I need a small follow-me car for the robotics course: it drives indoors after a person and stays about a metre behind. It's a teaching demonstrator, so we need just one this year, and it has to be cheap. It should pick the person up from 3.5 m away under ordinary room lights, keep up with a slow stroll of 0.48 m/s, carry 0.2 kg on its top, and get up the 1:12 ramp at our door. Anything the person has to carry must suit one hand, so no more than 150 x 90 x 25 mm. A session lasts three hours.

The car lives on a shelf with room for 320 x 180 x 160 mm, leads included, and ready to run I want it under 750 g. Students will stall it and block it, and that must not burn anything. There has to be a stop that cuts the drive, and a 5 N finger push on it mustn't tip the car. The electronics run from the power banks we hand out (28 x 23 x 97 mm with the long edges rounded to 10 mm, 70 g, 5 V, 1 A, USB A socket in one end). Use the Uno-format controller (68.6 x 53.3 mm) and the half-size breadboard (82.5 x 54.5 x 8.5 mm) that we teach on. Students should get at the controller and change batteries without tools.

Our own course workshop builds it. The laser there won't cut metal, and the assembly is done by students with hand tools and a soldering iron.

**Design reasoning**

**Finding the person**

The car needs two things from its surroundings: a bearing to the person and a distance. A camera needs nothing in the person's hand, but an Uno-format controller can't process its picture. Radio strength gives no dependable bearing indoors. I choose a handheld infrared beacon. It sends 38 kHz bursts, and the receivers ignore steady light, so room lamps disturb them little.

The distance has to hold at about 1 m. A cheap infrared ranger stops reading at about 0.8 m, so an ultrasonic module does this job. It sits on the front of the car, 97 mm above the floor. It can't tell a person from a chair, which is acceptable, because the car should stop for both.

Five receivers stand on a board plugged into the breadboard. Each looks 40° off straight ahead and is turned 30° round from its neighbour. The outer ones therefore look 36° aside, and with a 45° half angle they cover about 80° to each side. The beacon sends its bursts in falling steps, and the number of steps each receiver counts gives the bearing. I estimate 55 mW/m² at 1 m. At 3.5 m that is 55 / 3.5² = 4.5. A receiver needs 0.7 on its axis and, as it reaches only half as far at 45° aside, about 4 × 0.7 = 2.8 there. That leaves room for a beacon a little off its aim.

**Two wheels, and keeping the third on the floor**

A steered axle needs a linkage and a turning circle. Two driven wheels and a castor turn on the spot and need only two motors. I use yellow TT gear motors, 1:48, with 65 mm tyres, 131 mm apart. The castor leads, 115 mm ahead of the axle.

I put the car and its motor cells at 0.54 kg. With the 0.07 kg bank and 0.2 kg of load that makes 0.81 kg. On the ramp the pull is 0.81 × 9.81 / 12 = 0.66 N, plus about 0.24 N of rolling drag. At a 32.5 mm radius that is 0.015 N m a wheel. I rate each motor at 0.02 N m running and 0.056 N m peak.

Running the motors from the power bank would save a battery. But the L298N bridge loses about 1.8 V, which leaves 3.2 V of 5. A motor that turns 200 rpm at 6 V then makes about 107 rpm, or 0.36 m/s, and two stalled motors, at about 0.53 A each, with 0.12 A for the electronics, ask for more than the bank's 1 A. So the motors get two protected 18650 cells, 7.4 V.

The risk is that the nose lifts. The load sits 13 mm behind the axle, so the heavy things go ahead of it. The cells lie across the front of the box, and the bank rides under the plate in a holster between the motors. (The general arrangement shows the bank and the beacon standing beside the car.) I estimate the loaded centre of mass at 16 mm ahead of the axle and 76 mm up. Holding the nose down is 0.81 × 9.81 × 0.016 = 0.127 N m, against the drives' 2 × 0.056 = 0.112. That holds only for a blocked car on the level: pulling away at full torque, or stalling on the ramp, would lift the nose. So the controller ramps at 1 m/s², and two tail skids hang 8 mm above the floor. They touch at 5.8° of pitch: past the ramp's 4.8°, and well short of the 20° at which the loaded car would balance.

**Plate, box and printed pieces**

For one car, all the sheet parts are laser-cut, with no tooling, and the circuit boards are etched. The chassis is one 3 mm clear acrylic plate, 100 mm wide between the wheels. Acrylic T-tabs hang through it and clamp each motor with two M3 x 30 screws. At rest the castor load is about 1.5 N. About 95 mm from the slotted section, which keeps 63 mm of width, it gives about 1.5 MPa.

The box is 160 x 100 x 98 mm. In 3 mm acrylic it would weigh about 215 g (600 cm² × 0.3 × 1.19). In foam board I estimate 35 g. Acrylic would bring the car to 0.79 kg, over the limit, and put that weight high up, so the box is foam board. Its side walls have tongues in the plate and are fixed with hot-melt, which peels off when warmed. Foam can't be clamped by screws, so the ranger's two standoffs pass through the front wall to an acrylic strip glued behind it.

The wheel hubs and the holster are printed in PETG. The holster's latch is a tongue 35 mm long and 2 mm thick. Bending it by its 3 mm tooth strains it 1.5 × 2 × 3 / 35² = 0.7 %, which PETG takes repeatedly. The trough is 31.8 mm wide and passes the motors' inner shaft ends with 1.3 mm to spare.

The beacon is a foam case with three AAA cells, a pulse board and four lamp modules. Its rear wall is acrylic, because the snap-in switch needs a hard edge to catch behind. That switch takes panels of 0.8 to 2 mm, so a milled relief thins the 3 mm sheet to 1.5 mm there and on the chassis plate.

**Stop, fuses and leads**

The stop is a rocker switch on an ear of the plate ahead of the right wheel, where a finger reaches it from above. It cuts the supply of both motors. It lies outside the line from wheel to castor, so a push does try to tip the car. With the castor swung to its worst side and the finger on the rocker's front end, the push acts 25 mm outside that line and the unladen 6 N of weight acts 39 mm inside it. A wheel lifts at about 6 × 39 / 25 = 9 N.

Each motor has its own resettable fuse, holding 0.35 A and tripping at 0.7 A. A third, for the cells, holds 1.1 A. They sit on a small board over the driver, with a window in the deck beneath them because they get hot when they trip. A divider behind the switch tells the controller when the drive has been cut, so it starts by its ramp again.

The motor wires go down through the plate and are tied to the motor cans, which keeps pull off the solder tags. The ranger's leads are about 200 mm long, so the box lifts 100 mm with them on. The bank's USB lead is pinched in two slits in the rear wall, and its slack lies inside the box.

**Building and opening it**

Skids, tabs and motors go on the plate first, then standoffs, holster, castor and wheels. Switch, breadboard, driver, controller and sensor board follow, with their jumpers. The box is glued up with the ranger in it and set into its slots. The battery deck goes in after it, on four pillars, then the fuse board and the cells, and the lid lies loose on top. To reach the driver, students pull two of the deck's plugs and undo two screws.

**Against the brief**

- Shelf, 320 x 180 x 160: met. The car is 159 wide and 145 high. With the castor swung forward and the USB plug in, it is 264 long, which leaves 56 for the lead's bend.
- Under 750 g: to be weighed. I estimate 0.61 kg with the bank; screws, wires and the USB lead may bring it nearer 0.7 kg.
- Carried item: met. The beacon is about 130 x 76 x 22 over its lamps and switch, against 150 x 90 x 25.
- 0.48 m/s: to be tested. I expect 165 rpm (0.56 m/s) at 7.4 V and 0.48 m/s down to 6.8 V. The controller stops at 6.6 V, so the last of the charge runs short of the target. A session takes about 3 × 0.4 = 1.2 of the 2.6 Ah, so cells charged before each one don't get that low.
- 0.2 kg on top: to be tested with the load in the middle of the lid, where the margin against lifting the nose is thin. Missed at the lid's tail end, where the car sits back on its skids. The lid must be changed so that the load's centre can't lie behind its middle, whichever way round students put it on. A bar across it isn't enough, as a load can be set down behind the bar. A sloping guard over the 80 mm tail half has only 160 - 145 = 15 mm of height, which makes 11°, and things stay on that. So the box's tail has to slope down steeply, and its shape has to be worked out with room for the controller and the USB lead's slack.
- 1:12 ramp: torque and skid clearance suffice by calculation; to be tested.
- 3.5 m pick-up and 1 m following distance: to be tested.
- Three hours: about 6 h from the motor cells (2.6 Ah / 0.4 A) and 4 h from the AAA cells (0.8 Ah / 0.19 A). The bank holds 3.35 Ah × 3.7 V = 12.4 Wh and supplies 5 × 0.12 = 0.6 W, which makes about 21 h before losses. The bank must not switch itself off at the 0.12 A it supplies; to be tested.
- 5 N on the stop: met by calculation, with a factor of about two.
- Stalled motors: missed. They are fused, but a stall draws only 0.7 to 0.95 A, so a fuse may trip slowly, and at part duty perhaps never. Before release, a self-resetting thermal switch must be tied to each motor can and wired in series with the motor; its opening temperature has to be found in a stall test, and its place worked out, as the gearbox leaves only 13 mm of the can bare and the wires' tie crosses that. The model doesn't yet have these switches or the changed lid.
- Course power bank, controller and breadboard: met. The holster leaves 0.3 mm all round the 28 x 23 x 97 bank, and the plate has places for the 68.6 x 53.3 controller and the 82.5 x 54.5 breadboard.
- Controller and cells without tools: met. The car's lid lifts off, and the beacon's, which is pressed in, is prised out by hand. The driver needs a screwdriver.
- Built in the course workshop: no piece made there is of metal, and assembly takes only screws, snaps, push fits, ties, tape, glue and solder. Whether the workshop can print PETG, mill the reliefs and etch the boards isn't known, and has to be asked before release.
- Cheap: not costed. Most of it is sheet and common modules, but the parts list has to be priced before anything is ordered.

The foam box will dent, and the front wall has only 4 mm of foam at each foot. I accept both, since a new wall is a few minutes on the laser.

design.py (build123d, millimetres) builds the pieces and their assembly, and ends with product, the parts list, where each made piece names the folder of its shop programs. Its other words: bodies: what moves as one, the first standing still; joins: how the copies of a body hold; joints: a tree, each at 0 in the pose drawn; holds_by: the pair that keeps a setting, or hand, or load; rolls: how it runs on the floor; cables: drawn only; order: each copy with the way it comes from, and how far; show: about six seconds of the product at work; along: threaded on before the wire is fixed; beside: lies by the product; in_place: wound, tied or threaded where it sits; carries: the load of its use; yearly: how many are made in a year; spec: the ratings, loads, sizes and flows of such a product; drives: what moves each axis; tools: tool points with their payload. Part 1 of 2:

FILE: design.py
"""Follow-me car: a two-wheel robot that steers toward an infrared beacon and keeps its distance by ultrasound.

The wheel axle lies over y = 0, the nose points to -y, and the robot's left side is +x.
"""

import math

from build123d import *


UP = (Align.CENTER, Align.CENTER, Align.MIN)
DOWN = (Align.CENTER, Align.CENTER, Align.MAX)
SIDES = (1, -1)  # left, right

# Stock and fits
ACRYLIC_T = 3
FOAM_T = 3  # paper-faced foam board
PCB_T = 1.6
SLOT_PLAY = 0.25  # a tab or tongue in its laser-cut slot
LID_PLAY, LID_GRIP = 0.6, 0.5  # the box's lid lies loose; the beacon's is squeezed in
M3_HOLE = 3.4
M2_HOLE = 2.4
GRID = 2.54  # pitch of headers and breadboard
PIN = 0.64  # square header pin
PIN_OUT = 6  # its mating length
PIN_HOLE = 0.62  # gap of the spring contact that grips it
PLUG_GRIP = 0.03  # by which a socket's springs are closer than its plug is wide

# Wheel
TYRE_D, TYRE_W, TYRE_WALL = 65, 26, 3
TYRE_CROWN, TYRE_SHOULDER = 2, 4.5  # fall from the tread's middle to its edge; radius there
TYRE_STRETCH = 1.5  # the beads are 3 % under the rim
TREAD_DEPTH, TREAD_BLOCKS = 0.8, 20
TRACK = 131
RIM_D, RIM_WALL = 48, 1.6
FLANGE_D, FLANGE_T, FLANGE_PROUD = 51, 1, 1  # the outer flange stands proud of the tyre
SPOKES, SPOKE_ROOT, SPOKE_TIP, SPOKE_T, SPOKE_SUNK = 5, 13, 5, 3, 2
NAVE_D, NAVE_DISH_D, NAVE_DISH = 20, 11, 1.5
BOSS_D, BOSS_WEB, BOSS_GAP, BOSS_PLAY = 10, 2, 1.5, 0.2
HUB_SCREW_D, HUB_SCREW_L, HUB_SCREW_HOLE, HUB_SCREW_WELL = 2.2, 6.5, 2.6, 5.5
AXLE_Z = TYRE_D / 2

# TT gear motor
GEARBOX_L, GEARBOX_W, GEARBOX_T, GEARBOX_NOSE = 37.6, 22.5, 18.8, 11.3
MOTOR_L, MOTOR_LUG = 70, 14.3
NECK_L, NECK_T = 11, 17.2
CAN_D, CAN_T = 20.2, 15.1
STRAP_W, STRAP_T = 7, 0.8
SHAFT_D, SHAFT_FLAT, SHAFT_OUT = 5.4, 3.7, 9
MOTOR_HOLE_X, MOTOR_HOLE_PITCH = 20.5, 17.5
MOTOR_TAG_X, MOTOR_TAG_PITCH = 48, 11
CASE_SEAM_Z, CAP_SEAM_X, SEAM = 14, -46.5, 0.3  # between the case's halves; between can and end cap
CASE_SCREWS, CASE_SCREW_WELL = [(7.5, 8), (-24.3, 8.75)], (2, 1.5)
MOTOR_X = 45  # the gearbox's outer face
MOTOR_IN_X = MOTOR_X - GEARBOX_T
NECK_END = GEARBOX_NOSE - GEARBOX_L - NECK_L
MOTOR_END = MOTOR_LUG + 2.7 - MOTOR_L
HOOK_X = NECK_END + 4
TIE_X, TIE_W, TIE_T, TIE_HEAD = -44.5, 2.5, 1, (4.7, 5, 3.6)  # cable tie round the can

# Motor tab
TAB_W, TAB_HEAD_W, TAB_HEAD_H, TAB_FOOT = 12, 18, 4, 5
TAB_X = (MOTOR_IN_X - ACRYLIC_T / 2, MOTOR_X + ACRYLIC_T / 2)
MOTOR_SCREW_L = 30

# Chassis plate
PLATE_Z = AXLE_Z + GEARBOX_W / 2
PLATE_TOP = PLATE_Z + ACRYLIC_T
PLATE_W = 100
NOSE_Y, NOSE_BOW, NOSE_R = -133, 7, 9
WING_W, WING_Y, WING_R, TAIL_Y = 150, 42, 2, 95
NOSE_HOLE = (44, -119)
NOSE_SLOT, NOSE_SLOT_L = (39, -94), 9
NUT_ROOM = 10  # inboard of an inner tab, for the upper nut and its spanner
SWITCH_AT = (-60, -46)  # ahead of the right wheel, so that a finger's push goes into wheel and castor
EAR_OUT, EAR_L = 9, 23  # the ear that carries the switch
SWITCH_WAY, SWITCH_WAY_D = (-44.2, -58), 4.5  # hole for its wires
STANDOFF_L, STANDOFF_AF = 10, 5.5
PLATE_SCREW_L, BOARD_SCREW_L, CASTOR_SCREW_L = 8, 6, 5  # each reaches 4 to 5 into its standoff

# Tail skids. They touch at 5.8 degrees of pitch: clear at the foot of a 1:12 slope (4.8), and short of the loaded car's balance (20).
SKID_AT, SKID_W, SKID_RAKE, SKID_R, SKID_CLEAR = (32, 75), 20, 5, 5, 8

# Castor
CASTOR_Y = -115
CASTOR_H = PLATE_Z - STANDOFF_L
CASTOR_PLATE, CASTOR_HOLES, CASTOR_T = (38, 32), (30, 24), 1
ROLLER_D, ROLLER_W, ROLLER_AXLE, TRAIL = 25, 13, 4, 14
CROWN_D, CROWN_TOP, CROWN_T, FORK_GAP, KINGPIN_D = 25, -5.2, 1.8, 14, 5
RACES = [(9.5, -4.6, 3, 18), (4.8, -7.7, 2, 14)]  # load and thrust race: radius, height, ball, count
ROLLER_Z = ROLLER_D / 2 - CASTOR_H

# Box
BOX_W, BOX_L, BOX_H, BOX_FRONT = 100, 160, 98, -67
BOX_REAR, BOX_TOP = BOX_FRONT + BOX_L, PLATE_TOP + BOX_H
BOX_IN, WALL_H = BOX_W - 2 * FOAM_T, BOX_H - FOAM_T
SIDE_X = (BOX_W - FOAM_T) / 2
OPENING_TOP, OPENING_FOOT, OPENING_H = 58, 86, 49
TONGUE_L, TONGUE_Y = 12, (-45, 54)
USB_NOTCH = (18, 25)
USB_SLIT, USB_SLIT_X = (2.5, 12), 10  # they pinch the USB lead
CLEAT_W = 8

# Half-size breadboard, 400 points
BREAD_L, BREAD_W, BREAD_H, BREAD_FRONT = 82.5, 54.5, 8.5, -89.5
BREAD_COLUMNS, BREAD_ROWS, BREAD_RAILS = 30, [(1.5 + k) * GRID for k in range(5)], (8.5 * GRID, 9.5 * GRID)
BREAD_Y, BREAD_TOP = BREAD_FRONT + BREAD_W / 2, PLATE_TOP + BREAD_H
DOVETAIL_X, DOVETAIL_MOUTH, DOVETAIL_W, DOVETAIL_DEEP, DOVETAIL_H = 27.5, 3, 4, 1.5, 6  # for joining boards side by side
JUMPER_W, JUMPER_L = 2.5, 14

# Sensor board: x across, y up from its lower edge; the receivers face forward, the other parts the box
SENSOR_W, SENSOR_WING_H, SENSOR_H, SENSOR_R = 123, 16.5, 32, 2
SENSOR_PEAK_FOOT, SENSOR_PEAK_TOP = 38, 18
SENSOR_HOLE, SENSOR_HOLE_D = (36, 4.5), 3.2
SENSOR_END_HOLES, SENSOR_END_HOLE_D = [(58.5, 3.5), (58.5, 13)], 2.2
RECEIVERS = [(51.5, 10), (21, 10), (0, 23), (-21, 10), (-51.5, 10)]  # their lenses
# Each receiver looks 40 degrees off straight ahead, and is turned 30 further round than its neighbour: the middle one looks 40 up,
# the inner ones 23 aside and 34 up
RECEIVER_TILT, RECEIVER_TURN = 40, 30
RECEIVER_BODY, RECEIVER_BACK, RECEIVER_LENS_R, RECEIVER_LENS_Y = (5, 7, 2.8), 1, 2, 4.5  # Minicast package
RECEIVER_STAND, RECEIVER_LEG, RECEIVER_NECK, RECEIVER_SET = 1.5, 2, 2, 3  # board to bend; bend to body; legs' pitch there; lens to pins
LAMPS = [(44, 12), (-44, 12)]
HEADER_PINS, HEADER_Y, HEADER_HOLE = 8, 4.04, 1  # angled 2.54 mm header; its bar ends at the board's edge
HEADER_X = [(k - (HEADER_PINS - 1) / 2) * GRID for k in range(HEADER_PINS)]
LEAD, LEAD_HOLE, LEAD_TAIL = 0.5, 0.9, 1  # legs of lamps and receivers
SENSOR_Y = BREAD_Y - BREAD_ROWS[-1] - GRID / 2 - PCB_T  # its front face

# HC-SR04 ranger
RANGER_L, RANGER_H, RANGER_Z = 45, 20, 97
RANGER_CAN_D, RANGER_CAN_L, RANGER_CAN_PITCH = 16, 12, 26
RANGER_HOLES = (41, 16)
RANGER_POST_L, RANGER_POST_AF, RANGER_POST_HOLE = 5, 4, 5  # standoffs through the front wall
RANGER_STRIP, RANGER_SCREW_L, STRIP_SCREW_L = (54, 10), 4, 5
RANGER_PINS = [((k - 1.5) * GRID, -8.5) for k in range(4)]  # 5 V, trigger, echo, ground
RANGER_PIN_BACK = 3.8  # its angled header: the pins point down, this far behind the board

# L298N driver module
DRIVER_W, DRIVER_HOLES, DRIVER_Y = 43, 37, -13
SINK_W, SINK_H = 23, 25
TERMINAL_PITCH, TERMINAL_DEEP, TERMINAL_H, TERMINAL_ENTRY = 5, 7.5, 10, 3.5
OUTPUT_Y, SUPPLY_X = 6, 7.8  # middles of the terminal blocks
SUPPLY_WAYS = ("logic", "ground", "motor")  # from the pin header toward the board's corner: +5V, GND, +12V
MOTOR_WAY, MOTOR_WAY_D = (21, DRIVER_Y + OUTPUT_Y), 6  # a hole in the plate for each motor's wires
DRIVER_PINS = [(-7.6 - (k - 2.5) * GRID, 19) for k in range(6)]  # from the terminal block outward: ENA, IN1 to IN4, ENB
BOARDS_Z = PLATE_TOP + STANDOFF_L

# Controller in the Arduino Uno format: x from its USB end, y from its power edge
UNO_L, UNO_W, UNO_REAR = 68.6, 53.3, 81
UNO_HOLES = [(13.97, 2.54), (15.24, 50.8), (66.04, 7.62), (66.04, 35.56)]
UNO_STRIPS = [(23.88, 50.8, "AREF GND D13 D12 D11 D10 D9 D8"), (45.72, 50.8, "D7 D6 D5 D4 D3 D2 D1 D0"),
              (33.02, 2.54, "RESET 3V3 5V GND1 GND2 VIN"), (50.8, 2.54, "A0 A1 A2 A3 A4 A5")]
UNO_PINS = {name: (x + k * GRID, y) for x, y, names in UNO_STRIPS for k, name in enumerate(names.split())}
SOCKET_H = 8.5
USB_B_Y, USB_B_OUT, USB_B_BODY = 38.1, 6.3, (16.2, 12, 11)
USB_B, USB_B_DEEP, USB_B_BARE, USB_B_GRIP = (8, 7.3), 9, 1, 34  # USB type B shell
USB_A, USB_A_DEEP, USB_A_BARE, USB_A_GRIP = (12, 4.5), 9, 3, 39  # USB type A shell

# Battery deck and holders
PILLAR_L, PILLAR_STUD = 30, 6
DECK_W, DECK_FRONT, DECK_STEP, DECK_REAR, DECK_R = 66, -55, -20, 13, 3  # full width under the cells, narrow behind the step
DECK_WINDOW, DECK_WINDOW_Y = (26, 17), -4.5  # under the fuses, which get hot when they trip
HOLDER_AT, HOLDER_SCREW_L = (6.5, -38), 10  # the cells lie across the front of the box, to load the castor
DECK_Z, DECK_SCREW_L = BOARDS_Z + PCB_T + PILLAR_L, 10
LITHIUM = dict(cells=2, d=18.6, cell_l=69, nub=6.6, pitch=20, long=77, wide=41, high=20, floor=2,  # 18650 cells, 4 longer for their protection
               holes=[(-21, 0), (21, 0)], tags=[(0, -1), (1, -1)])  # screws between the cells; plus and minus tag: the cell, and its end
AAA = dict(cells=3, d=10.3, cell_l=44.3, nub=3.7, pitch=11.5, long=52, wide=36, high=12, floor=1.5,
           holes=[(-12, -11.5), (12, 11.5)], tags=[(0, -1), (2, 1)])
HOLDER_WALL, CONTACT_T, CONTACT_PRESS, TAG_W, TAG_OUT = 1.5, 0.4, 0.3, 2.5, 3

# JST PH side-entry sockets and their plugs
JST_PITCH, JST_BODY, JST_PLUG = 2, (3.9, 6, 5.5), (1.8, 6.8, 3.9)  # width beyond the ways, depth, height
JST_FLOOR, JST_OUT = 0.8, 1.8  # under the plug; by which it stands out
LEAD_WAYS, HARNESS_WAYS = 2, 8
SWITCH_WAYS = 3  # the beacon's switch lead uses the outer two, and can't change places with the cells' lead

# Fuse board, on the deck and in its coordinates
FUSE_BOARD_W, FUSE_BOARD_FRONT, FUSE_BOARD_HOLE = 46, -17, 3.2
FUSE_BOARD_SOCKETS = {"cells": (-18.5, -12, 90), "switch": (-18.5, -2.6, 90), "harness": (0, 9, 0)}  # x, y and turn

# Rocker switch 15 x 10.5, for panels of 0.8 to 2
ROCKER_RIM, ROCKER_CUT, ROCKER_DEPTH, ROCKER_TILT = (15, 10.5, 1.5), (13.5, 8.5), 10.5, 11
ROCKER_TAGS, ROCKER_TAG_L = (0, 5), 6
ROCKER_WEDGE, ROCKER_WEDGE_OUT = (0.8, 2.4, 6.8), 0.75  # start, tip and root, behind the rim; the tip's height
ROCKER_PANEL, ROCKER_SEAT = 1.5, (ROCKER_CUT[0] + 0.2, ROCKER_CUT[1])  # what its wedges catch behind, and the cut-out in that
ROCKER_RELIEF = (17, 6)  # a slot across the cut-out thins the acrylic from behind to that panel

# Beacon: about its own middle, the modules toward -y
BEACON_W, BEACON_L, BEACON_H = 76, 104, 22
BEACON_AT, BEACON_TURN = (183, 9), -14
BEACON_IN, BEACON_WALL_H = BEACON_W - 2 * FOAM_T, BEACON_H - 2 * FOAM_T
BEACON_SLIT = 4.5
BEACON_MOUTH, BEACON_MOUTH_R = (60, 88), 4  # under the lid
BEACON_SWITCH = (24, 7.5)
BEACON_CELLS = (-12, 16)
PULSE_W, PULSE_L, PULSE_AT = 24, 36, (20.5, 6)  # the board that pulses the modules
PULSE_SOCKETS = {"cells": (-5, 14, 0), "switch": (5.5, 14, 0), "harness": (0, -14, 180)}  # x, y and turn
EMITTER_W, EMITTER_L, EMITTER_PITCH, EMITTER_OUT = 14, 31, 17, 11
EMITTER_X = [(k - 1.5) * EMITTER_PITCH for k in range(4)]
EMITTER_Y = -BEACON_L / 2 - EMITTER_OUT + EMITTER_L / 2
LENS_X, LENS_PAD_Y, LENS_Z, LENS_REACH = 3.5, -13, 2.5, 4.5
JST_Y = 10  # each module's socket

# Power bank
BANK_W, BANK_T, BANK_H, BANK_R, BANK_AT = 28, 23, 97, 10, (119, 45)
BANK_CAP, BANK_LAMP_Z = 2.5, 81

# Holster in which the power bank rides, under the plate and between the motors
HOLSTER_FRONT, HOLSTER_DROP, HOLSTER_PLAY = -80, 15, 0.3  # the bank's foot; from the plate down to its axis; all round it
HOLSTER_WALL, HOLSTER_FLOOR, HOLSTER_SIDE_H, HOLSTER_LEAD_IN = 1.6, 2, 9, 0.6
HOOP_L, HOOP_SPREAD, LUG_X, LUG_T, HOLSTER_SCREW_L, HEAD_ROOM = 8, 6, 22, 2.4, 10, 6.2
LATCH_W, LATCH_L, LATCH_SLIT = 11, 35, 1  # a tongue in its floor: 3 N bend it by the tooth's height, at 0.7 % of strain
LATCH_H, LATCH_RAMP, LATCH_TAB = 3, 8, 6


# ---------------------------------------------------------------- chassis

def both(x, y):
    return [(side * x, y) for side in SIDES]


def square(wide, long, y=0):
    return [(sx * wide / 2, y + sy * long / 2) for sy in SIDES for sx in SIDES]


def under_uno(x, y):
    """Where a point of the controller lies on the plate."""
    return (y - UNO_W / 2, UNO_REAR - x)


CASTOR_POSTS = square(*CASTOR_HOLES, CASTOR_Y)
DRIVER_POSTS = square(DRIVER_HOLES, DRIVER_HOLES, DRIVER_Y)
UNO_POSTS = [under_uno(*hole) for hole in UNO_HOLES]
DECK_POSTS = DRIVER_POSTS[:2]  # the rear pair
RECEIVER_TURNS = [(len(RECEIVERS) // 2 - k) * RECEIVER_TURN for k in range(len(RECEIVERS))]  # from straight up toward the board's +x
RECEIVER_FEET = [Location((x, y, 0), (0, 0, -turn)) * Pos(0, RECEIVER_SET) for (x, y), turn in zip(RECEIVERS, RECEIVER_TURNS)]


def make_chassis_plate():
    half, wing, corner = PLATE_W / 2, WING_W / 2, NOSE_Y + NOSE_BOW
    slot_t, ear_x = ACRYLIC_T + SLOT_PLAY, SWITCH_AT[0] - EAR_OUT
    ear_front, ear_rear = SWITCH_AT[1] - EAR_L / 2, SWITCH_AT[1] + EAR_L / 2
    with BuildPart() as plate:
        with BuildSketch() as outline:
            with BuildLine():
                ThreePointArc((-half, corner), (0, NOSE_Y), (half, corner))
                Polyline((half, corner), (half, WING_Y), (wing, WING_Y))
                ThreePointArc((wing, WING_Y), (0, TAIL_Y), (-wing, WING_Y))
                Polyline((-wing, WING_Y), (-half, WING_Y), (-half, ear_rear), (ear_x, ear_rear), (ear_x, ear_front), (-half, ear_front), (-half, corner))
            make_face()
            fillet(outline.vertices().group_by(Axis.Y)[0], NOSE_R)
            fillet(outline.vertices().filter_by_position(Axis.Y, WING_Y - 1, WING_Y + 1), WING_R)
            fillet(outline.vertices().filter_by_position(Axis.Y, ear_front - 1, ear_rear + 1), WING_R)
            with Locations(*both(TAB_X[0] - NUT_ROOM / 2, -MOTOR_HOLE_X)):  # inner motor tabs
                Rectangle(slot_t + NUT_ROOM, TAB_W + SLOT_PLAY, mode=Mode.SUBTRACT)
            with Locations(*both(TAB_X[1] + slot_t / 2, -MOTOR_HOLE_X)):  # outer tabs, open to the edge
                Rectangle(2 * slot_t, TAB_W + SLOT_PLAY, mode=Mode.SUBTRACT)
            with Locations(*[at for y in TONGUE_Y for at in both(SIDE_X, y)]):  # the box's tongues
                Rectangle(FOAM_T + SLOT_PLAY, TONGUE_L + SLOT_PLAY, mode=Mode.SUBTRACT)
            with Locations(*both(*SKID_AT)):
                Rectangle(slot_t, TONGUE_L + SLOT_PLAY, mode=Mode.SUBTRACT)
            with Locations(SWITCH_AT):
                Rectangle(*ROCKER_SEAT, rotation=90, mode=Mode.SUBTRACT)
            with Locations(*both(*NOSE_SLOT)):
                SlotOverall(NOSE_SLOT_L, M3_HOLE, mode=Mode.SUBTRACT)
        extrude(amount=ACRYLIC_T)
        with Locations(*CASTOR_POSTS, *DRIVER_POSTS, *UNO_POSTS, *both(*NOSE_HOLE)):
            Hole(M3_HOLE / 2)
        with Locations(*both(*MOTOR_WAY)):
            Hole(MOTOR_WAY_D / 2)
        with Locations(SWITCH_WAY):
            Hole(SWITCH_WAY_D / 2)
        with BuildSketch():  # relief for the switch's wedges
            with Locations(SWITCH_AT):
                SlotOverall(*ROCKER_RELIEF, rotation=90)
        extrude(amount=ACRYLIC_T - ROCKER_PANEL, mode=Mode.SUBTRACT)
    return plate.part


def make_motor_tab():
    """A T that hangs through the plate; its origin lies level with the axle."""
    shoulder, foot = PLATE_TOP - AXLE_Z, -MOTOR_HOLE_PITCH / 2 - TAB_FOOT
    with BuildPart() as tab:
        with BuildSketch() as outline:
            with Locations((0, (shoulder + foot) / 2)):
                Rectangle(TAB_W, shoulder - foot)
            with Locations((0, shoulder + TAB_HEAD_H / 2)):
                Rectangle(TAB_HEAD_W, TAB_HEAD_H)
            levels = outline.vertices().group_by(Axis.Y)
            fillet(levels[0] + levels[-1], 2)
        extrude(amount=ACRYLIC_T)
        with GridLocations(0, MOTOR_HOLE_PITCH, 1, 2):
            Hole(M3_HOLE / 2)
    return tab.part


def make_tail_skid():
    """Its shoulders bear on the plate's underside, at y = 0, and its tongue is cemented in a slot"""
    with BuildPart() as skid:
        with BuildSketch():
            with BuildLine():
                foot = CenterArc((SKID_RAKE, SKID_CLEAR + SKID_R - PLATE_Z), SKID_R, 200, 160)
                Polyline(foot @ 1, (SKID_W / 2, 0), (-SKID_W / 2, 0), foot @ 0)
            make_face()
            Rectangle(TONGUE_L, ACRYLIC_T, align=(Align.CENTER, Align.MIN))
        extrude(amount=ACRYLIC_T)
    return skid.part


def make_bank_holster():
    """The power bank is pushed in from the tail, foot first, until the latch springs up behind it; z = 0 is the plate's underside"""
    half, high, corner = BANK_W / 2 + HOLSTER_PLAY, BANK_T / 2 + HOLSTER_PLAY, BANK_R * (2 - math.sqrt(2))
    front, rear, floor = HOLSTER_FRONT - HOLSTER_PLAY, HOLSTER_FRONT + BANK_H + HOLSTER_PLAY, -HOLSTER_DROP - high
    outer, under, rim = half + HOLSTER_WALL, floor - HOLSTER_FLOOR, floor + HOLSTER_SIDE_H
    hoops = sorted({y for _, y in DRIVER_POSTS})
    with BuildPart() as holster:
        with BuildSketch(Plane.XZ.offset(-rear)) as section:
            Rectangle(2 * outer, -under, align=(Align.CENTER, Align.MAX))
            chamfer(section.vertices().group_by(Axis.Y)[0], corner + 0.8 * HOLSTER_WALL)
        extrude(amount=rear - front + HOLSTER_WALL)
        with BuildSketch(Plane.YZ):  # side view: a trough with a high front wall, and two hoops that reach up to the plate
            Polygon((front - HOLSTER_WALL, under), (rear, under), (rear, rim), (front + 2 * HOOP_SPREAD, rim),
                    (front, rim + HOOP_SPREAD), (front - HOLSTER_WALL, rim + HOOP_SPREAD), align=None)
            for y in hoops:
                Polygon((y - HOOP_L / 2 - HOOP_SPREAD, rim), (y + HOOP_L / 2 + HOOP_SPREAD, rim), (y + HOOP_L / 2, 0), (y - HOOP_L / 2, 0), align=None)
        extrude(amount=outer, both=True, mode=Mode.INTERSECT)
        with BuildSketch():  # lugs for the screws of the driver's standoffs
            with Locations(*[(0, y) for y in hoops]):
                RectangleRounded(2 * LUG_X, HOOP_L, 2)
        extrude(amount=-LUG_T)
        with BuildSketch(Plane.XZ.offset(-rear)) as room:
            with Locations((0, -HOLSTER_DROP)):
                Rectangle(2 * half, 2 * high)
            chamfer(room.vertices(), corner)
            Rectangle(2 * (half - corner), 2 * HOLSTER_DROP)  # open between the hoops' jaws
        extrude(amount=rear - front, mode=Mode.SUBTRACT)
        mouth = holster.faces().sort_by(Axis.Y)[-1].edges().filter_by(Axis.X, reverse=True)
        chamfer(mouth.filter_by_position(Axis.X, -half - 0.1, half + 0.1).filter_by_position(Axis.Z, floor, rim), HOLSTER_LEAD_IN)
        with Locations(*[(x, y, -LUG_T) for x, y in DRIVER_POSTS]):
            Cylinder(M3_HOLE / 2, LUG_T, align=UP, mode=Mode.SUBTRACT)
            Cylinder(HEAD_ROOM / 2, -under, align=DOWN, mode=Mode.SUBTRACT)
        with Locations(*[(x, rear - LATCH_L / 2, under) for x, _ in both((LATCH_W + LATCH_SLIT) / 2, 0)]):
            Box(LATCH_SLIT, LATCH_L, HOLSTER_FLOOR, align=UP, mode=Mode.SUBTRACT)
        with BuildSketch(Plane.YZ):  # the latch's tooth, its ramp, and a tab that a finger pulls down
            tip = rear + LATCH_RAMP + LATCH_TAB
            Polygon((rear, under), (tip, under), (tip, floor), (rear + LATCH_RAMP, floor), (rear + 1, floor + LATCH_H), (rear, floor + LATCH_H), align=None)
        extrude(amount=LATCH_W / 2, both=True)
    return holster.part


def make_battery_deck():
    """It lies on four pillars and is screwed to the rear two; with two plugs pulled it lifts out with its cells"""
    wide, narrow = DECK_W / 2, FUSE_BOARD_W / 2
    half = [(wide, DECK_FRONT), (wide, DECK_STEP), (narrow, DECK_STEP), (narrow, DECK_REAR)]
    with BuildPart() as deck:
        with BuildSketch() as outline:
            Polygon(*half, *[(-x, y) for x, y in reversed(half)], align=None)
            fillet(outline.vertices(), DECK_R)
            with Locations((0, DECK_WINDOW_Y)):
                RectangleRounded(*DECK_WINDOW, DECK_R, mode=Mode.SUBTRACT)
        extrude(amount=ACRYLIC_T)
        with Locations(*DECK_POSTS, *[(HOLDER_AT[0] + x, HOLDER_AT[1] + y) for x, y in LITHIUM["holes"]]):
            Hole(M3_HOLE / 2)
    return deck.part


# ---------------------------------------------------------------- box and beacon case

def panel(wide, high):
    with BuildPart() as board:
        Box(wide, high, FOAM_T, align=UP)
    return board.part


def make_box_top():
    return panel(BOX_W, BOX_L)


def make_lid_cleat():
    """One under each end of the box's top locates it between the walls"""
    return panel(BOX_IN - LID_PLAY, CLEAT_W)


def make_box_side():
    """x runs along the robot, y up from the plate."""
    with BuildPart() as side:
        with BuildSketch():
            with Locations((BOX_FRONT, 0)):
                Rectangle(BOX_L, WALL_H, align=Align.MIN)
            with Locations(*[(y, -ACRYLIC_T / 2) for y in TONGUE_Y]):
                Rectangle(TONGUE_L, ACRYLIC_T)
            with Locations((-MOTOR_HOLE_X, 0)):  # over the outer motor tab
                Rectangle(TAB_HEAD_W + 2, 2 * (TAB_HEAD_H + 1), mode=Mode.SUBTRACT)
        extrude(amount=FOAM_T)
    return side.part


def make_box_front():
    with BuildPart() as front:
        with BuildSketch():
            Rectangle(BOX_IN, WALL_H, align=(Align.CENTER, Align.MIN))
            Polygon((OPENING_FOOT / 2, 0), (OPENING_FOOT / 2, BREAD_H), (OPENING_TOP / 2, OPENING_H), (-OPENING_TOP / 2, OPENING_H),
                    (-OPENING_FOOT / 2, BREAD_H), (-OPENING_FOOT / 2, 0), align=None, mode=Mode.SUBTRACT)
        extrude(amount=FOAM_T)
        with Locations(*both(RANGER_HOLES[0] / 2, RANGER_Z + RANGER_HOLES[1] / 2 - PLATE_TOP)):
            Hole(RANGER_POST_HOLE / 2)
    return front.part


def make_ranger_strip():
    """Glued behind the front wall, it carries the ranger's standoffs, so that no screw clamps foam"""
    with BuildPart() as strip:
        with BuildSketch():
            RectangleRounded(*RANGER_STRIP, 2)
        extrude(amount=ACRYLIC_T)
        with Locations(*both(RANGER_HOLES[0] / 2, 0)):
            Hole(M2_HOLE / 2)
    return strip.part


def make_box_rear():
    with BuildPart() as rear:
        with BuildSketch():
            Rectangle(BOX_IN, WALL_H, align=(Align.CENTER, Align.MIN))
            with Locations((USB_B_Y - UNO_W / 2, 0)):  # for the USB plug and for cooling air
                RectangleRounded(USB_NOTCH[0], 2 * USB_NOTCH[1], 3, mode=Mode.SUBTRACT)
            with Locations(*both(USB_SLIT_X, WALL_H)):  # in use the lead goes in by one and out by the other, and its slack lies in the box
                SlotOverall(2 * USB_SLIT[1], USB_SLIT[0], rotation=90, mode=Mode.SUBTRACT)
        extrude(amount=FOAM_T)
    return rear.part


def make_beacon_base():
    return panel(BEACON_IN, BEACON_L)


def make_beacon_side():
    return panel(BEACON_L, BEACON_H - FOAM_T)


def make_beacon_front():
    return panel(BEACON_IN, BEACON_WALL_H - BEACON_SLIT)


def make_beacon_rear():
    """Of white acrylic, as the switch's wedges need a hard edge to catch on"""
    with BuildPart() as rear:
        with BuildSketch():
            Rectangle(BEACON_IN, BEACON_WALL_H, align=(Align.CENTER, Align.MIN))
            with Locations(BEACON_SWITCH):
                Rectangle(*ROCKER_SEAT, mode=Mode.SUBTRACT)
        extrude(amount=ACRYLIC_T)
        with BuildSketch(Plane.XY.offset(ROCKER_PANEL)):  # relief for the wedges
            with Locations(BEACON_SWITCH):
                SlotOverall(*ROCKER_RELIEF)
        extrude(amount=ACRYLIC_T - ROCKER_PANEL, mode=Mode.SUBTRACT)
    return rear.part


def make_beacon_lid():
    return panel(BEACON_W, BEACON_L)


def make_beacon_frame():
    """It braces the walls' upper edges, and grips the lid's plug"""
    with BuildPart() as frame:
        with BuildSketch():
            Rectangle(BEACON_IN, BEACON_L - 2 * FOAM_T)
            RectangleRounded(*BEACON_MOUTH, BEACON_MOUTH_R, mode=Mode.SUBTRACT)
        extrude(amount=FOAM_T)
    return frame.part


def make_lid_plug():
    """Glued under the beacon's lid"""
    with BuildPart() as plug:
        with BuildSketch():
            RectangleRounded(*[size + LID_GRIP for size in BEACON_MOUTH], BEACON_MOUTH_R + LID_GRIP / 2)
        extrude(amount=FOAM_T)
    return plug.part


# ---------------------------------------------------------------- wheel: z is the axle and points outward

def make_wheel_hub():
    half, seat, bore = TYRE_W / 2, RIM_D / 2, RIM_D / 2 - RIM_WALL
    lip = half - FLANGE_T - (FLANGE_D - RIM_D) / 2
    face = half + FLANGE_PROUD - SPOKE_SUNK
    boss_end, shaft_end = MOTOR_X + BOSS_GAP - TRACK / 2, MOTOR_X + SHAFT_OUT - TRACK / 2
    with BuildPart() as hub:
        with BuildSketch(Plane.XZ):  # rim; its flanges rise at 45 degrees
            Polygon((bore, -half), (FLANGE_D / 2, -half), (FLANGE_D / 2, FLANGE_T - half), (seat, -lip),
                    (seat, lip), (FLANGE_D / 2, half - FLANGE_T), (FLANGE_D / 2, half + FLANGE_PROUD), (bore, half + FLANGE_PROUD), align=None)
        revolve(axis=Axis.Z)
        with BuildSketch(Plane.XY.offset(face)):
            Circle(NAVE_D / 2)
            with PolarLocations(0, SPOKES, start_angle=90):
                Polygon((0, -SPOKE_ROOT / 2), (NAVE_D / 3, -SPOKE_ROOT / 2), (bore + RIM_WALL / 2, -SPOKE_TIP / 2),
                        (bore + RIM_WALL / 2, SPOKE_TIP / 2), (NAVE_D / 3, SPOKE_ROOT / 2), (0, SPOKE_ROOT / 2), align=None)
        extrude(amount=-SPOKE_T)
        with Locations((0, 0, boss_end)):
            Cylinder(BOSS_D / 2, face - boss_end, align=UP)
        with Locations((0, 0, face - SPOKE_T)):
            Cone(BOSS_D / 2, NAVE_D / 2 - 1, 6, align=DOWN)
        with BuildSketch(Plane.XY.offset(boss_end)):  # TT motor shaft: 5.4 with two flats
            Circle((SHAFT_D + BOSS_PLAY) / 2)
            Rectangle(SHAFT_D + 1, SHAFT_FLAT + BOSS_PLAY, mode=Mode.INTERSECT)
        extrude(amount=shaft_end - boss_end, mode=Mode.SUBTRACT)
        chamfer(hub.faces().sort_by(Axis.Z)[0].inner_wires()[0].edges(), 0.5)
        with Locations((0, 0, face)):
            CounterBoreHole(HUB_SCREW_HOLE / 2, HUB_SCREW_WELL / 2, face - shaft_end - BOSS_WEB)
            Cone(NAVE_DISH_D / 2 - NAVE_DISH, NAVE_DISH_D / 2, NAVE_DISH, align=DOWN, mode=Mode.SUBTRACT)
    return hub.part


def make_tyre():
    half, seat, flange, tread = TYRE_W / 2, (RIM_D - TYRE_STRETCH) / 2, (FLANGE_D - TYRE_STRETCH) / 2, TYRE_D / 2
    lip = half - FLANGE_T - (FLANGE_D - RIM_D) / 2
    with BuildPart() as tyre:
        with BuildSketch(Plane.XZ) as section:
            with BuildLine():
                ThreePointArc((tread - TYRE_CROWN, -half), (tread, 0), (tread - TYRE_CROWN, half))
                Polyline((tread - TYRE_CROWN, half), (flange, half), (flange, half - FLANGE_T), (seat, lip),
                         (seat, -lip), (flange, FLANGE_T - half), (flange, -half), (tread - TYRE_CROWN, -half))
            make_face()
            fillet(section.vertices().group_by(Axis.X)[-1], TYRE_SHOULDER)
            with Locations((seat, 0)):  # hollow between the beads
                RectangleRounded(2 * (tread - seat - TYRE_WALL), 2 * (lip - 2), 2, mode=Mode.SUBTRACT)
        revolve(axis=Axis.Z)
        for side in SIDES:
            with Locations((0, 0, side * 6.5)):  # groove between the rows of blocks
                Torus(tread - 0.5, TREAD_DEPTH, mode=Mode.SUBTRACT)
            with PolarLocations(tread - TREAD_DEPTH, TREAD_BLOCKS, start_angle=4.5 * side):
                with Locations(Location((0, 0, side * 3.6), (30 * side, 0, 0))):  # chevrons
                    Box(2, 1.2, 5.5, align=(Align.MIN, Align.CENTER, Align.CENTER), mode=Mode.SUBTRACT)
                with Locations(Location((-1.2, 0, side * 10.5), (0, -17 * side, 0))):  # shoulder slots
                    Box(3, 1.4, 8, align=(Align.MIN, Align.CENTER, Align.CENTER), mode=Mode.SUBTRACT)
    return tyre.part


# ---------------------------------------------------------------- gear motor: z is the shaft, the can lies at -x

def make_gearbox():
    with BuildPart() as box:
        with Locations((GEARBOX_NOSE - GEARBOX_L / 2, 0, 0)):
            Box(GEARBOX_L, GEARBOX_W, GEARBOX_T, align=UP)
        fillet(box.edges().filter_by(Axis.Z).group_by(Axis.X)[-1], 5)
        with BuildSketch(Plane.XY.offset(CASE_SEAM_Z)) as seam:
            add(box.faces().sort_by(Axis.Z)[0])
            add(offset(seam.sketch, -SEAM, mode=Mode.PRIVATE), mode=Mode.SUBTRACT)
        extrude(amount=SEAM, mode=Mode.SUBTRACT)
        with Locations(*[(x, side * y, GEARBOX_T) for x, y in CASE_SCREWS for side in SIDES]):
            Hole(CASE_SCREW_WELL[0] / 2, CASE_SCREW_WELL[1])
        with BuildSketch(Plane.YZ.offset(NECK_END)):  # neck that holds the motor
            with Locations((0, GEARBOX_T / 2)):
                Circle(GEARBOX_W / 2 - 0.1)
                Rectangle(GEARBOX_W, NECK_T, mode=Mode.INTERSECT)
        extrude(amount=NECK_L)
        with BuildSketch(Plane.YZ.offset(NECK_END)):
            with Locations((0, GEARBOX_T / 2)):
                Circle(CAN_D / 2)
                Rectangle(CAN_D, CAN_T, mode=Mode.INTERSECT)
        extrude(amount=NECK_L, mode=Mode.SUBTRACT)
        with Locations((0, 0, GEARBOX_T / 2)):
            with Locations((HOOK_X, 0, (NECK_T + 1.5) / 2), (HOOK_X, 0, -(NECK_T + 1.5) / 2)):
                Box(2.5, 3, 1.5)  # hooks for the strap
            with Locations((MOTOR_LUG - 2, 0)):
                Box(4, 5.4, 3)
            with Locations((MOTOR_LUG, 0)):
                Cylinder(2.7, 3)
        with Locations((0, 0, GEARBOX_T)):
            Cylinder(4.5, 0.8, align=UP)  # shaft bearing
        with Locations((-11, 0, 0)):
            Cylinder(2, 2, align=DOWN)  # locating peg
        with Locations((MOTOR_LUG, 0), (-MOTOR_HOLE_X, MOTOR_HOLE_PITCH / 2), (-MOTOR_HOLE_X, -MOTOR_HOLE_PITCH / 2)):
            Hole(1.55)
        Hole(SHAFT_D / 2 + 0.05)
    return box.part


def make_motor_can():
    cap = MOTOR_END + STRAP_T + 1.5
    with BuildPart() as can:
        with BuildSketch(Plane.YZ.offset(cap)):
            with Locations((0, GEARBOX_T / 2)):
                Circle(CAN_D / 2)
                Rectangle(CAN_D, CAN_T, mode=Mode.INTERSECT)
        extrude(amount=NECK_END + NECK_L - cap)
        with BuildSketch(Plane.YZ.offset(CAP_SEAM_X)):
            with Locations((0, GEARBOX_T / 2)):
                Circle(CAN_D / 2 + 1)
                Circle(CAN_D / 2 - SEAM, mode=Mode.SUBTRACT)
        extrude(amount=-SEAM, mode=Mode.SUBTRACT)
        with BuildSketch(Plane.YZ.offset(cap)):  # rear bush
            with Locations((0, GEARBOX_T / 2)):
                Circle(5)
        extrude(amount=-1.5)
        with Locations((-MOTOR_TAG_X, 0, (GEARBOX_T - CAN_T) / 2)):
            with GridLocations(0, MOTOR_TAG_PITCH, 1, 2):
                Box(0.4, 2.2, 2, align=DOWN)  # solder tags
    return can.part


def make_motor_strap():
    long = HOOK_X + 4 - MOTOR_END
    with BuildPart() as strap:
        with Locations((MOTOR_END + long / 2, 0, GEARBOX_T / 2)):
            Box(long, STRAP_W, NECK_T + 2 * STRAP_T)
            with Locations((STRAP_T, 0, 0)):
                Box(long, STRAP_W, NECK_T, mode=Mode.SUBTRACT)
        with Locations((HOOK_X, 0, GEARBOX_T / 2)):
            Box(2.5, 3.2, 2 * GEARBOX_T, mode=Mode.SUBTRACT)
    return strap.part


def make_motor_tie():
    """It holds the motor's two wires to the can, and takes their pull off the solder tags."""
    with BuildPart() as tie:
        with BuildSketch(Plane.YZ.offset(TIE_X)):
            with Locations((0, GEARBOX_T / 2)):
                Circle(CAN_D / 2 + TIE_T)
                Circle(CAN_D / 2, mode=Mode.SUBTRACT)
        extrude(amount=TIE_W / 2, both=True)
        with Locations((TIE_X, 0, (GEARBOX_T - CAN_D - TIE_T) / 2)):
            Box(*TIE_HEAD, align=DOWN)
    return tie.part


def make_motor_shaft():
    with BuildPart() as shaft:
        with Locations((0, 0, GEARBOX_T / 2)):
            Cylinder(SHAFT_D / 2, GEARBOX_T + 2 * SHAFT_OUT)
        with Locations((0, 0, GEARBOX_T + 1), (0, 0, -1 - SHAFT_OUT)):  # two flats on each end
            with GridLocations(0, SHAFT_FLAT + 2, 1, 2):
                Box(SHAFT_D, 2, SHAFT_OUT, align=UP, mode=Mode.SUBTRACT)
        with Locations((0, 0, GEARBOX_T + SHAFT_OUT), (0, 0, -SHAFT_OUT)):
            Cylinder(0.85, 14, mode=Mode.SUBTRACT)  # pilot for the hub screw
    return shaft.part


# ---------------------------------------------------------------- castor: z is the swivel, the roller trails at -x

def make_castor_plate():
    with BuildPart() as plate:
        with BuildSketch():
            RectangleRounded(*CASTOR_PLATE, 4)
        extrude(amount=-CASTOR_T)
        with BuildSketch(Plane.XZ):  # pressed race, kingpin, thrust cup and riveted end
            Polygon((0, 0), (0, -10), (2, -10), (3, -9.2), (6.5, -9.2), (6.5, -8.2), (KINGPIN_D / 2, -8.2),
                    (KINGPIN_D / 2, -4), (11.5, -4), (13.8, -CASTOR_T), (13.8, 0), align=None)
        revolve(axis=Axis.Z)
        with BuildSketch(Plane.XZ):  # dish round the kingpin's head
            Polygon((0, 0), (0, -1.2), (2.4, -1.5), (3.8, -2.8), (6.3, -2.8), (8, -1.4), (10.3, -1.4), (11.3, -2), (13, 0), align=None)
        revolve(axis=Axis.Z, mode=Mode.SUBTRACT)
        for radius, z, ball, _ in RACES:
            with Locations((0, 0, z)):
                Torus(radius, ball / 2 + 0.02, mode=Mode.SUBTRACT)
        with GridLocations(*CASTOR_HOLES, 2, 2):
            Hole(M3_HOLE / 2)
    return plate.part


def make_castor_fork():
    under = CROWN_TOP - CROWN_T
    with BuildPart() as fork:
        with Locations((0, 0, CROWN_TOP)):
            Cylinder(CROWN_D / 2, CROWN_T, align=DOWN)
        chamfer(fork.edges().group_by(Axis.Z)[-1], 0.8)
        for side in SIDES:
            with BuildSketch(Plane.XZ.offset(side * (FORK_GAP + CASTOR_T) / 2)):  # leg
                Polygon((9.5, under), (-9.5, under), (-TRAIL - 4, ROLLER_Z + 2), (-TRAIL + 2.5, ROLLER_Z - 3.7), (9.5, under - 3), align=None)
                with Locations((-TRAIL, ROLLER_Z)):
                    Circle(4.5)
            extrude(amount=CASTOR_T / 2, both=True)
        with Locations(Location((-TRAIL, 0, ROLLER_Z), (90, 0, 0))):  # axle, riveted over at both ends
            Cylinder(ROLLER_AXLE / 2, FORK_GAP + 2 * CASTOR_T)
            with Locations((0, 0, FORK_GAP / 2 + CASTOR_T), Location((0, 0, -FORK_GAP / 2 - CASTOR_T), (180, 0, 0))):
                Cone(3, 2, 1, align=UP)
        for radius, z, ball, _ in RACES:
            with Locations((0, 0, z)):
                Torus(radius, ball / 2 + 0.02, mode=Mode.SUBTRACT)
        Cylinder(KINGPIN_D / 2 + 0.1, -2 * under, mode=Mode.SUBTRACT)
    return fork.part


def make_castor_balls():
    with BuildPart() as balls:
        for radius, z, ball, count in RACES:
            with Locations((0, 0, z)):
                with PolarLocations(radius, count):
                    Sphere(ball / 2)
    return balls.part


def make_castor_roller():
    with BuildPart() as roller:
        Cylinder(ROLLER_D / 2, ROLLER_W)
        fillet(roller.edges().filter_by(GeomType.CIRCLE), 1.5)
        with Locations((0, 0, ROLLER_W / 2), (0, 0, -ROLLER_W / 2)):
            Cylinder(ROLLER_D / 2 - 3, 4, mode=Mode.SUBTRACT)
        Cylinder(4, FORK_GAP - 0.3)
        Hole(ROLLER_AXLE / 2 + 0.05)
    return roller.part


# ---------------------------------------------------------------- the circuit boards, their leaded parts and their plugs

def make_sensor_board():
    half = [(SENSOR_W / 2, 0), (SENSOR_W / 2, SENSOR_WING_H), (SENSOR_PEAK_FOOT / 2, SENSOR_WING_H), (SENSOR_PEAK_TOP / 2, SENSOR_H)]
    with BuildPart() as board:
        with BuildSketch() as outline:
            Polygon(*half, *[(-x, y) for x, y in reversed(half)], align=None)
            fillet(outline.vertices(), SENSOR_R)
        extrude(amount=PCB_T)
        with Locations(*both(*SENSOR_HOLE)):
            Hole(SENSOR_HOLE_D / 2)
        with Locations(*[(x, HEADER_Y) for x in HEADER_X]):
            Hole(HEADER_HOLE / 2)
        with Locations(*[at for hole in SENSOR_END_HOLES for at in both(*hole)]):
            Hole(SENSOR_END_HOLE_D / 2)
        with Locations(*LAMPS):
            with GridLocations(GRID, 0, 2, 1):
                Hole(LEAD_HOLE / 2)
        with Locations(*RECEIVER_FEET):
            with GridLocations(GRID, 0, 3, 1):
                Hole(LEAD_HOLE / 2)
    return board.part


def make_fuse_board():
    """It carries the motor rail's fuses and the divider that reports the rail; the deck's two screws hold it"""
    with BuildPart() as board:
        with BuildSketch():
            with Locations((0, (FUSE_BOARD_FRONT + DECK_REAR) / 2)):
                RectangleRounded(FUSE_BOARD_W, DECK_REAR - FUSE_BOARD_FRONT, 1)
        extrude(amount=PCB_T)
        with Locations(*DECK_POSTS):
            Hole(FUSE_BOARD_HOLE / 2)
    return board.part


def make_pulse_board():
    """It carries the beacon's fuse, and pulses its four modules together"""
    with BuildPart() as board:
        with BuildSketch():
            RectangleRounded(PULSE_W, PULSE_L, 1)
        extrude(amount=PCB_T)
    return board.part


def make_emitter_board():
    with BuildPart() as board:
        with BuildSketch():
            RectangleRounded(EMITTER_W, EMITTER_L, 1)
        extrude(amount=PCB_T)
        with Locations(*both(LENS_X, LENS_PAD_Y)):
            with GridLocations(GRID, 0, 2, 1):
                Hole(LEAD_HOLE / 2)
    return board.part


def lens(d, high):
    """The domed body of a T-1 or T-1 3/4 lamp or phototransistor, its flange on z = 0."""
    with BuildPart() as body:
        Cylinder(d / 2 + 0.4, 1, align=UP)
        Cylinder(d / 2, high - d / 2, align=UP)
        with Locations((0, 0, high - d / 2)):
            Sphere(d / 2, arc_size1=0, align=UP)
    return body.part


def make_upright_lens():
    with BuildPart() as part:
        add(lens(3, 5.2))
        with GridLocations(GRID, 0, 2, 1):
            Box(LEAD, LEAD, PCB_T + LEAD_TAIL, align=DOWN)
    return part.part


def make_lying_lens():
    """Its legs are bent square, so that it looks out over the emitter board's edge."""
    with BuildPart() as part:
        with Locations(Location((0, -LENS_REACH, LENS_Z), (90, 0, 0))):
            add(lens(5, 8.6))
        with GridLocations(GRID, 0, 2, 1):
            with Locations((0, (LEAD / 2 - LENS_REACH) / 2, LENS_Z)):
                Box(LEAD, LENS_REACH + LEAD / 2, LEAD)
            with Locations((0, 0, LENS_Z)):
                Box(LEAD, LEAD, LENS_Z + LEAD_TAIL, align=DOWN)
    return part.part


def make_receiver():
    """Its legs stand in the board at z = 0, and are bent so that it looks RECEIVER_TILT off +z, toward +y."""
    wide, tall, thick = RECEIVER_BODY
    face = Plane((0, 0, RECEIVER_STAND), x_dir=(-1, 0, 0), z_dir=Vector(0, 0, 1).rotate(Axis.X, -RECEIVER_TILT))
    with BuildPart() as part:
        with Locations((0, 0, RECEIVER_STAND + LEAD / 4)):
            with GridLocations(GRID, 0, 3, 1):
                Box(LEAD, LEAD, RECEIVER_STAND + PCB_T + LEAD_TAIL, align=DOWN)
        with BuildSketch(face):  # the legs draw together toward the body
            for k in (-1, 0, 1):
                Polygon((k * GRID - LEAD / 2, 0), (k * GRID + LEAD / 2, 0),
                        (k * RECEIVER_NECK + LEAD / 2, RECEIVER_LEG), (k * RECEIVER_NECK - LEAD / 2, RECEIVER_LEG), align=None)
        extrude(amount=LEAD / 2, both=True)
        with Locations(face):
            with Locations((0, RECEIVER_LEG + tall / 2, -RECEIVER_BACK)):
                Box(wide, tall, thick, align=UP)
            with Locations((0, RECEIVER_LEG + RECEIVER_LENS_Y, thick - RECEIVER_BACK)):
                Sphere(RECEIVER_LENS_R, arc_size1=0, align=UP)
    return part.part


def make_sensor_header():
    """The pins, in the sensor board's coordinates."""
    level = PCB_T + GRID / 2
    with BuildPart() as header:
        with Locations(*[(x, 0, level) for x in HEADER_X]):
            with Locations((0, -PIN_OUT, 0)):
                Box(PIN, PIN_OUT + HEADER_Y + PIN / 2, PIN, align=(Align.CENTER, Align.MIN, Align.CENTER))
            with Locations((0, HEADER_Y, 0)):
                Box(PIN, PIN, level + LEAD_TAIL, align=DOWN)
    return header.part


def make_header_bar():
    with BuildPart() as bar:
        with Locations((0, GRID / 2, PCB_T + GRID / 2)):
            Box(HEADER_PINS * GRID, GRID, GRID)
            with GridLocations(GRID, 0, HEADER_PINS, 1):
                Box(PIN, GRID, PIN, mode=Mode.SUBTRACT)
    return bar.part


def jst_socket(ways):
    """Its mouth faces +y."""
    (beyond, deep, high), pins = JST_BODY, ways * JST_PITCH
    with BuildPart() as socket:
        Box(pins + beyond, deep, high, align=UP)
        with Locations((0, 1, JST_FLOOR + PLUG_GRIP / 2)):
            Box(pins + JST_PLUG[0] - PLUG_GRIP, deep, JST_PLUG[2] - PLUG_GRIP, align=UP, mode=Mode.SUBTRACT)
        with Locations((0, 1, 4)):
            Box(2, deep, 2, align=UP, mode=Mode.SUBTRACT)  # keyway
    return socket.part


def jst_plug(ways):
    """In its socket's coordinates."""
    beyond, deep, high = JST_PLUG
    with BuildPart() as plug:
        with Locations((0, JST_BODY[1] / 2 + JST_OUT - deep / 2, JST_FLOOR)):
            Box(ways * JST_PITCH + beyond, deep, high, align=UP)
            Box(1.8, deep, 4.6, align=UP)  # key
    return plug.part


# ---------------------------------------------------------------- bought modules

def make_breadboard():
    columns = [(k - (BREAD_COLUMNS - 1) / 2) * GRID for k in range(BREAD_COLUMNS)]
    rail_columns = [k * GRID for k in range(-14, 15) if k % 6 != 3]
    with BuildPart() as board:
        Box(BREAD_L, BREAD_W, BREAD_H, align=UP)
        with Locations((0, 0, BREAD_H)):
            Box(BREAD_L, 2.5, 2, align=DOWN, mode=Mode.SUBTRACT)
        with BuildSketch():
            with Locations(*both(DOVETAIL_X, -BREAD_W / 2)):
                Polygon((-DOVETAIL_MOUTH / 2, 0), (DOVETAIL_MOUTH / 2, 0), (DOVETAIL_W / 2, DOVETAIL_DEEP), (-DOVETAIL_W / 2, DOVETAIL_DEEP), align=None)
        extrude(amount=DOVETAIL_H, mode=Mode.SUBTRACT)
        with Locations(*[(x, side * y, BREAD_H) for side in SIDES for xs, ys in ((columns, BREAD_ROWS), (rail_columns, BREAD_RAILS)) for x in xs for y in ys]):
            Box(PIN_HOLE, PIN_HOLE, PIN_OUT + 1, align=DOWN, mode=Mode.SUBTRACT)
    return board.part


def make_jumper_plug():
    with BuildPart() as plug:
        Box(JUMPER_W, JUMPER_W, JUMPER_L, align=UP)
        Box(PIN, PIN, PIN_OUT, align=DOWN)
    return plug.part


def make_jumper_socket():
    with BuildPart() as socket:
        Box(JUMPER_W, JUMPER_W, JUMPER_L, align=UP)
        Box(PIN_HOLE, PIN_HOLE, PIN_OUT + 1, align=UP, mode=Mode.SUBTRACT)
    return socket.part


def make_ranger_board():
    with BuildPart() as board:
        Box(RANGER_L, RANGER_H, PCB_T, align=UP)
        with GridLocations(*RANGER_HOLES, 2, 2):
            Hole(1.1)
        with Locations((-14, 0), (0, 1), (14, 0)):
            Box(4, 9, 1.7, align=DOWN)  # chips
        with Locations((0, RANGER_PINS[0][1])):
            Box(4 * GRID, GRID, GRID, align=DOWN)
        with Locations(*RANGER_PINS):
            Box(PIN, PIN, RANGER_PIN_BACK + PIN / 2, align=DOWN)
            with Locations((0, 0, -RANGER_PIN_BACK)):
                Box(PIN, RANGER_H / 2 + RANGER_PINS[0][1] + PIN_OUT, PIN, align=(Align.CENTER, Align.MAX, Align.CENTER))
    return board.part

def make_ranger_cans():
    with BuildPart() as cans:
        with Locations(*[(x, y, PCB_T) for x, y in both(RANGER_CAN_PITCH / 2, 0)]):
            Cylinder(RANGER_CAN_D / 2, RANGER_CAN_L, align=UP)
        fillet(cans.edges().group_by(Axis.Z)[-1], 0.6)
        with Locations(*[(x, y, PCB_T + RANGER_CAN_L) for x, y in both(RANGER_CAN_PITCH / 2, 0)]):
            Cylinder(RANGER_CAN_D / 2 - 1.7, 1.5, align=DOWN, mode=Mode.SUBTRACT)
        with BuildSketch(Plane.XY.offset(PCB_T)):  # crystal
            with Locations((0, 7)):
                SlotOverall(10, 4)
        extrude(amount=3.5)
        with Locations(*[(x, y, PCB_T) for x, y in RANGER_PINS]):
            Cone(0.9, 0.3, 1.2, align=UP)  # the header's solder
    return cans.part


def make_ranger_mesh():
    with BuildPart() as mesh:
        with Locations(*[(x, y, PCB_T + RANGER_CAN_L - 1.5) for x, y in both(RANGER_CAN_PITCH / 2, 0)]):
            Cylinder(RANGER_CAN_D / 2 - 1.7, 0.8, align=UP)
    return mesh.part


def make_driver_board():
    with BuildPart() as board:
        with BuildSketch():
            RectangleRounded(DRIVER_W, DRIVER_W, 1)
        extrude(amount=PCB_T)
        with GridLocations(DRIVER_HOLES, DRIVER_HOLES, 2, 2):
            Hole(1.6)
    return board.part


def make_driver_sink():
    """The heat sink and the other black parts: bridge, diodes, regulator and pin header."""
    with BuildPart() as parts:
        with BuildSketch(Plane.XY.offset(PCB_T)):
            with Locations((0, -17)):
                Rectangle(SINK_W, 2)
            with Locations((0, -21.5)):
                with GridLocations((SINK_W - 1) / 5, 0, 6, 1):
                    Rectangle(1, 8)
            with Locations(*both(SINK_W / 2 - 0.5, -13.5)):
                Rectangle(1, 6)
        extrude(amount=SINK_H)
        with Locations((0, 0, PCB_T)):
            with Locations((0, -13.75)):
                Box(20, 4.5, 13, align=UP)  # L298N
            with Locations((0, -15.2)):
                Box(20, 1.6, 20, align=UP)
            with Locations((0, -7)):
                with GridLocations(35, 3.4, 2, 4):
                    Box(4.4, 2.6, 2.2, align=UP)  # flyback diodes
            with Locations((-6, -1)):
                Box(6, 6.5, 2.3, align=UP)
            with Locations(*DRIVER_PINS):
                Box(GRID, GRID, GRID, align=UP)
                Box(PIN, PIN, GRID + PIN_OUT, align=UP)
    return parts.part


def terminal_block(ways):
    """Screw terminals at 5 mm pitch; the wires come in from +y, at y = 0."""
    with BuildPart() as block:
        with Locations((0, -TERMINAL_DEEP / 2)):
            Box(ways * TERMINAL_PITCH, TERMINAL_DEEP, TERMINAL_H, align=UP)
        chamfer(block.edges().filter_by(Axis.X).group_by(Axis.Z)[-1], 1.2)
        with GridLocations(TERMINAL_PITCH, 0, ways, 1):
            with Locations((0, 0, TERMINAL_ENTRY)):
                Box(3.4, 8, 3.4, mode=Mode.SUBTRACT)
            with Locations((0, -TERMINAL_DEEP / 2, TERMINAL_H)):
                Cylinder(1.8, 3, mode=Mode.SUBTRACT)
                Box(0.7, 3.4, 4.4, mode=Mode.SUBTRACT)
    return block.part


def make_driver_terminals():
    with BuildPart() as terminals:
        with Locations(*[Location((side * DRIVER_W / 2, OUTPUT_Y, PCB_T), (0, 0, -90 * side)) for side in SIDES]):
            add(terminal_block(2))
        with Locations((SUPPLY_X, DRIVER_W / 2, PCB_T)):
            add(terminal_block(3))
    return terminals.part


def make_driver_capacitors():
    with BuildPart() as cans:
        with Locations((-7, 11, PCB_T), (6, 2, PCB_T)):
            Cylinder(4, 10, align=UP)
        fillet(cans.edges().group_by(Axis.Z)[-1], 0.5)
    return cans.part


def make_controller_board():
    with BuildPart() as board:
        with BuildSketch():
            Polygon((0, 0), (66, 0), (66, 2.5), (UNO_L, 5.1), (UNO_L, 37.8), (66, 40.4), (66, 51.8), (64.5, UNO_W), (0, UNO_W), align=None)
        extrude(amount=PCB_T)
        with Locations(*UNO_HOLES):
            Hole(1.6)
    return board.part


def make_controller_sockets():
    """The controller's black parts: pin sockets, ATmega328P, regulator and supply jack."""
    with BuildPart() as parts:
        with Locations(*[(x, y, PCB_T) for x, y in UNO_PINS.values()]):
            Box(GRID, GRID, SOCKET_H, align=UP)
        with Locations(*[(x, y, PCB_T + SOCKET_H) for x, y in UNO_PINS.values()]):
            Box(PIN_HOLE, PIN_HOLE, PIN_OUT + 1, align=DOWN, mode=Mode.SUBTRACT)
        with Locations((46.4, 16.4, PCB_T)):
            Box(35.5, 10, 4, align=UP)
            Box(34.5, 7, 7.5, align=UP)
        with Locations((7.5, 18, PCB_T)):
            Box(3.5, 6.5, 1.7, align=UP)
        with Locations((4.5, 7.6, PCB_T)):
            Box(12.6, 9, 11, align=UP)
            with Locations(Location((-6.3, 0, 6.3), (0, 90, 0))):
                Cylinder(3.2, 9, align=UP, mode=Mode.SUBTRACT)
    return parts.part


def make_controller_port():
    """The controller's bright parts: USB socket, crystal, capacitors and reset button."""
    with BuildPart() as parts:
        with Locations((-USB_B_OUT, USB_B_Y, PCB_T + USB_B_BODY[2] / 2)):
            Box(*USB_B_BODY, align=(Align.MIN, Align.CENTER, Align.CENTER))
            Box(2 * USB_B_DEEP, *[size - PLUG_GRIP for size in USB_B], mode=Mode.SUBTRACT)
        with BuildSketch(Plane.XY.offset(PCB_T)):
            with Locations((19, 26)):
                SlotOverall(11, 4.5)
            with Locations((6, 49)):
                Rectangle(6, 6)
        extrude(amount=3.5)
        with Locations((18.5, 9.5, PCB_T), (25.5, 9.5, PCB_T)):
            Cylinder(3.15, 5.5, align=UP)
    return parts.part


# ---------------------------------------------------------------- supply

def cell_beds(kind):
    """Each cell's axis in its holder, and the way its plus pole points; every other cell is turned round."""
    return [((k - (kind["cells"] - 1) / 2) * kind["pitch"], kind["floor"] + kind["d"] / 2, 1 if k % 2 else -1) for k in range(kind["cells"])]


def tag_roots(kind):
    """Where the plus and the minus tag leave the holder's end walls."""
    return [Vector(end * kind["long"] / 2, *cell_beds(kind)[k][:2]) for k, end in kind["tags"]]


def cell_tray(kind):
    inner = kind["long"] - 2 * HOLDER_WALL
    with BuildPart() as tray:
        with BuildSketch():
            RectangleRounded(kind["long"], kind["wide"], 1)
        extrude(amount=kind["high"])
        with Locations((0, 0, kind["floor"])):
            Box(inner, kind["wide"] - 2.2, kind["high"], align=UP, mode=Mode.SUBTRACT)
            with GridLocations(0, kind["pitch"], 1, kind["cells"] - 1):
                Box(inner, 1.2, 3, align=UP)  # ribs part the cells
        with Locations((0, 0, kind["high"])):
            Box(kind["long"] / 2, kind["wide"], kind["high"], mode=Mode.SUBTRACT)  # room for fingers
        for x, y in kind["holes"]:
            with Locations((x, y, kind["floor"])):
                CounterSinkHole(1.6, 1.4 + kind["floor"], counter_sink_angle=90)
        with Locations(*tag_roots(kind)):
            Box(2 * HOLDER_WALL, TAG_W, CONTACT_T, mode=Mode.SUBTRACT)
    return tray.part
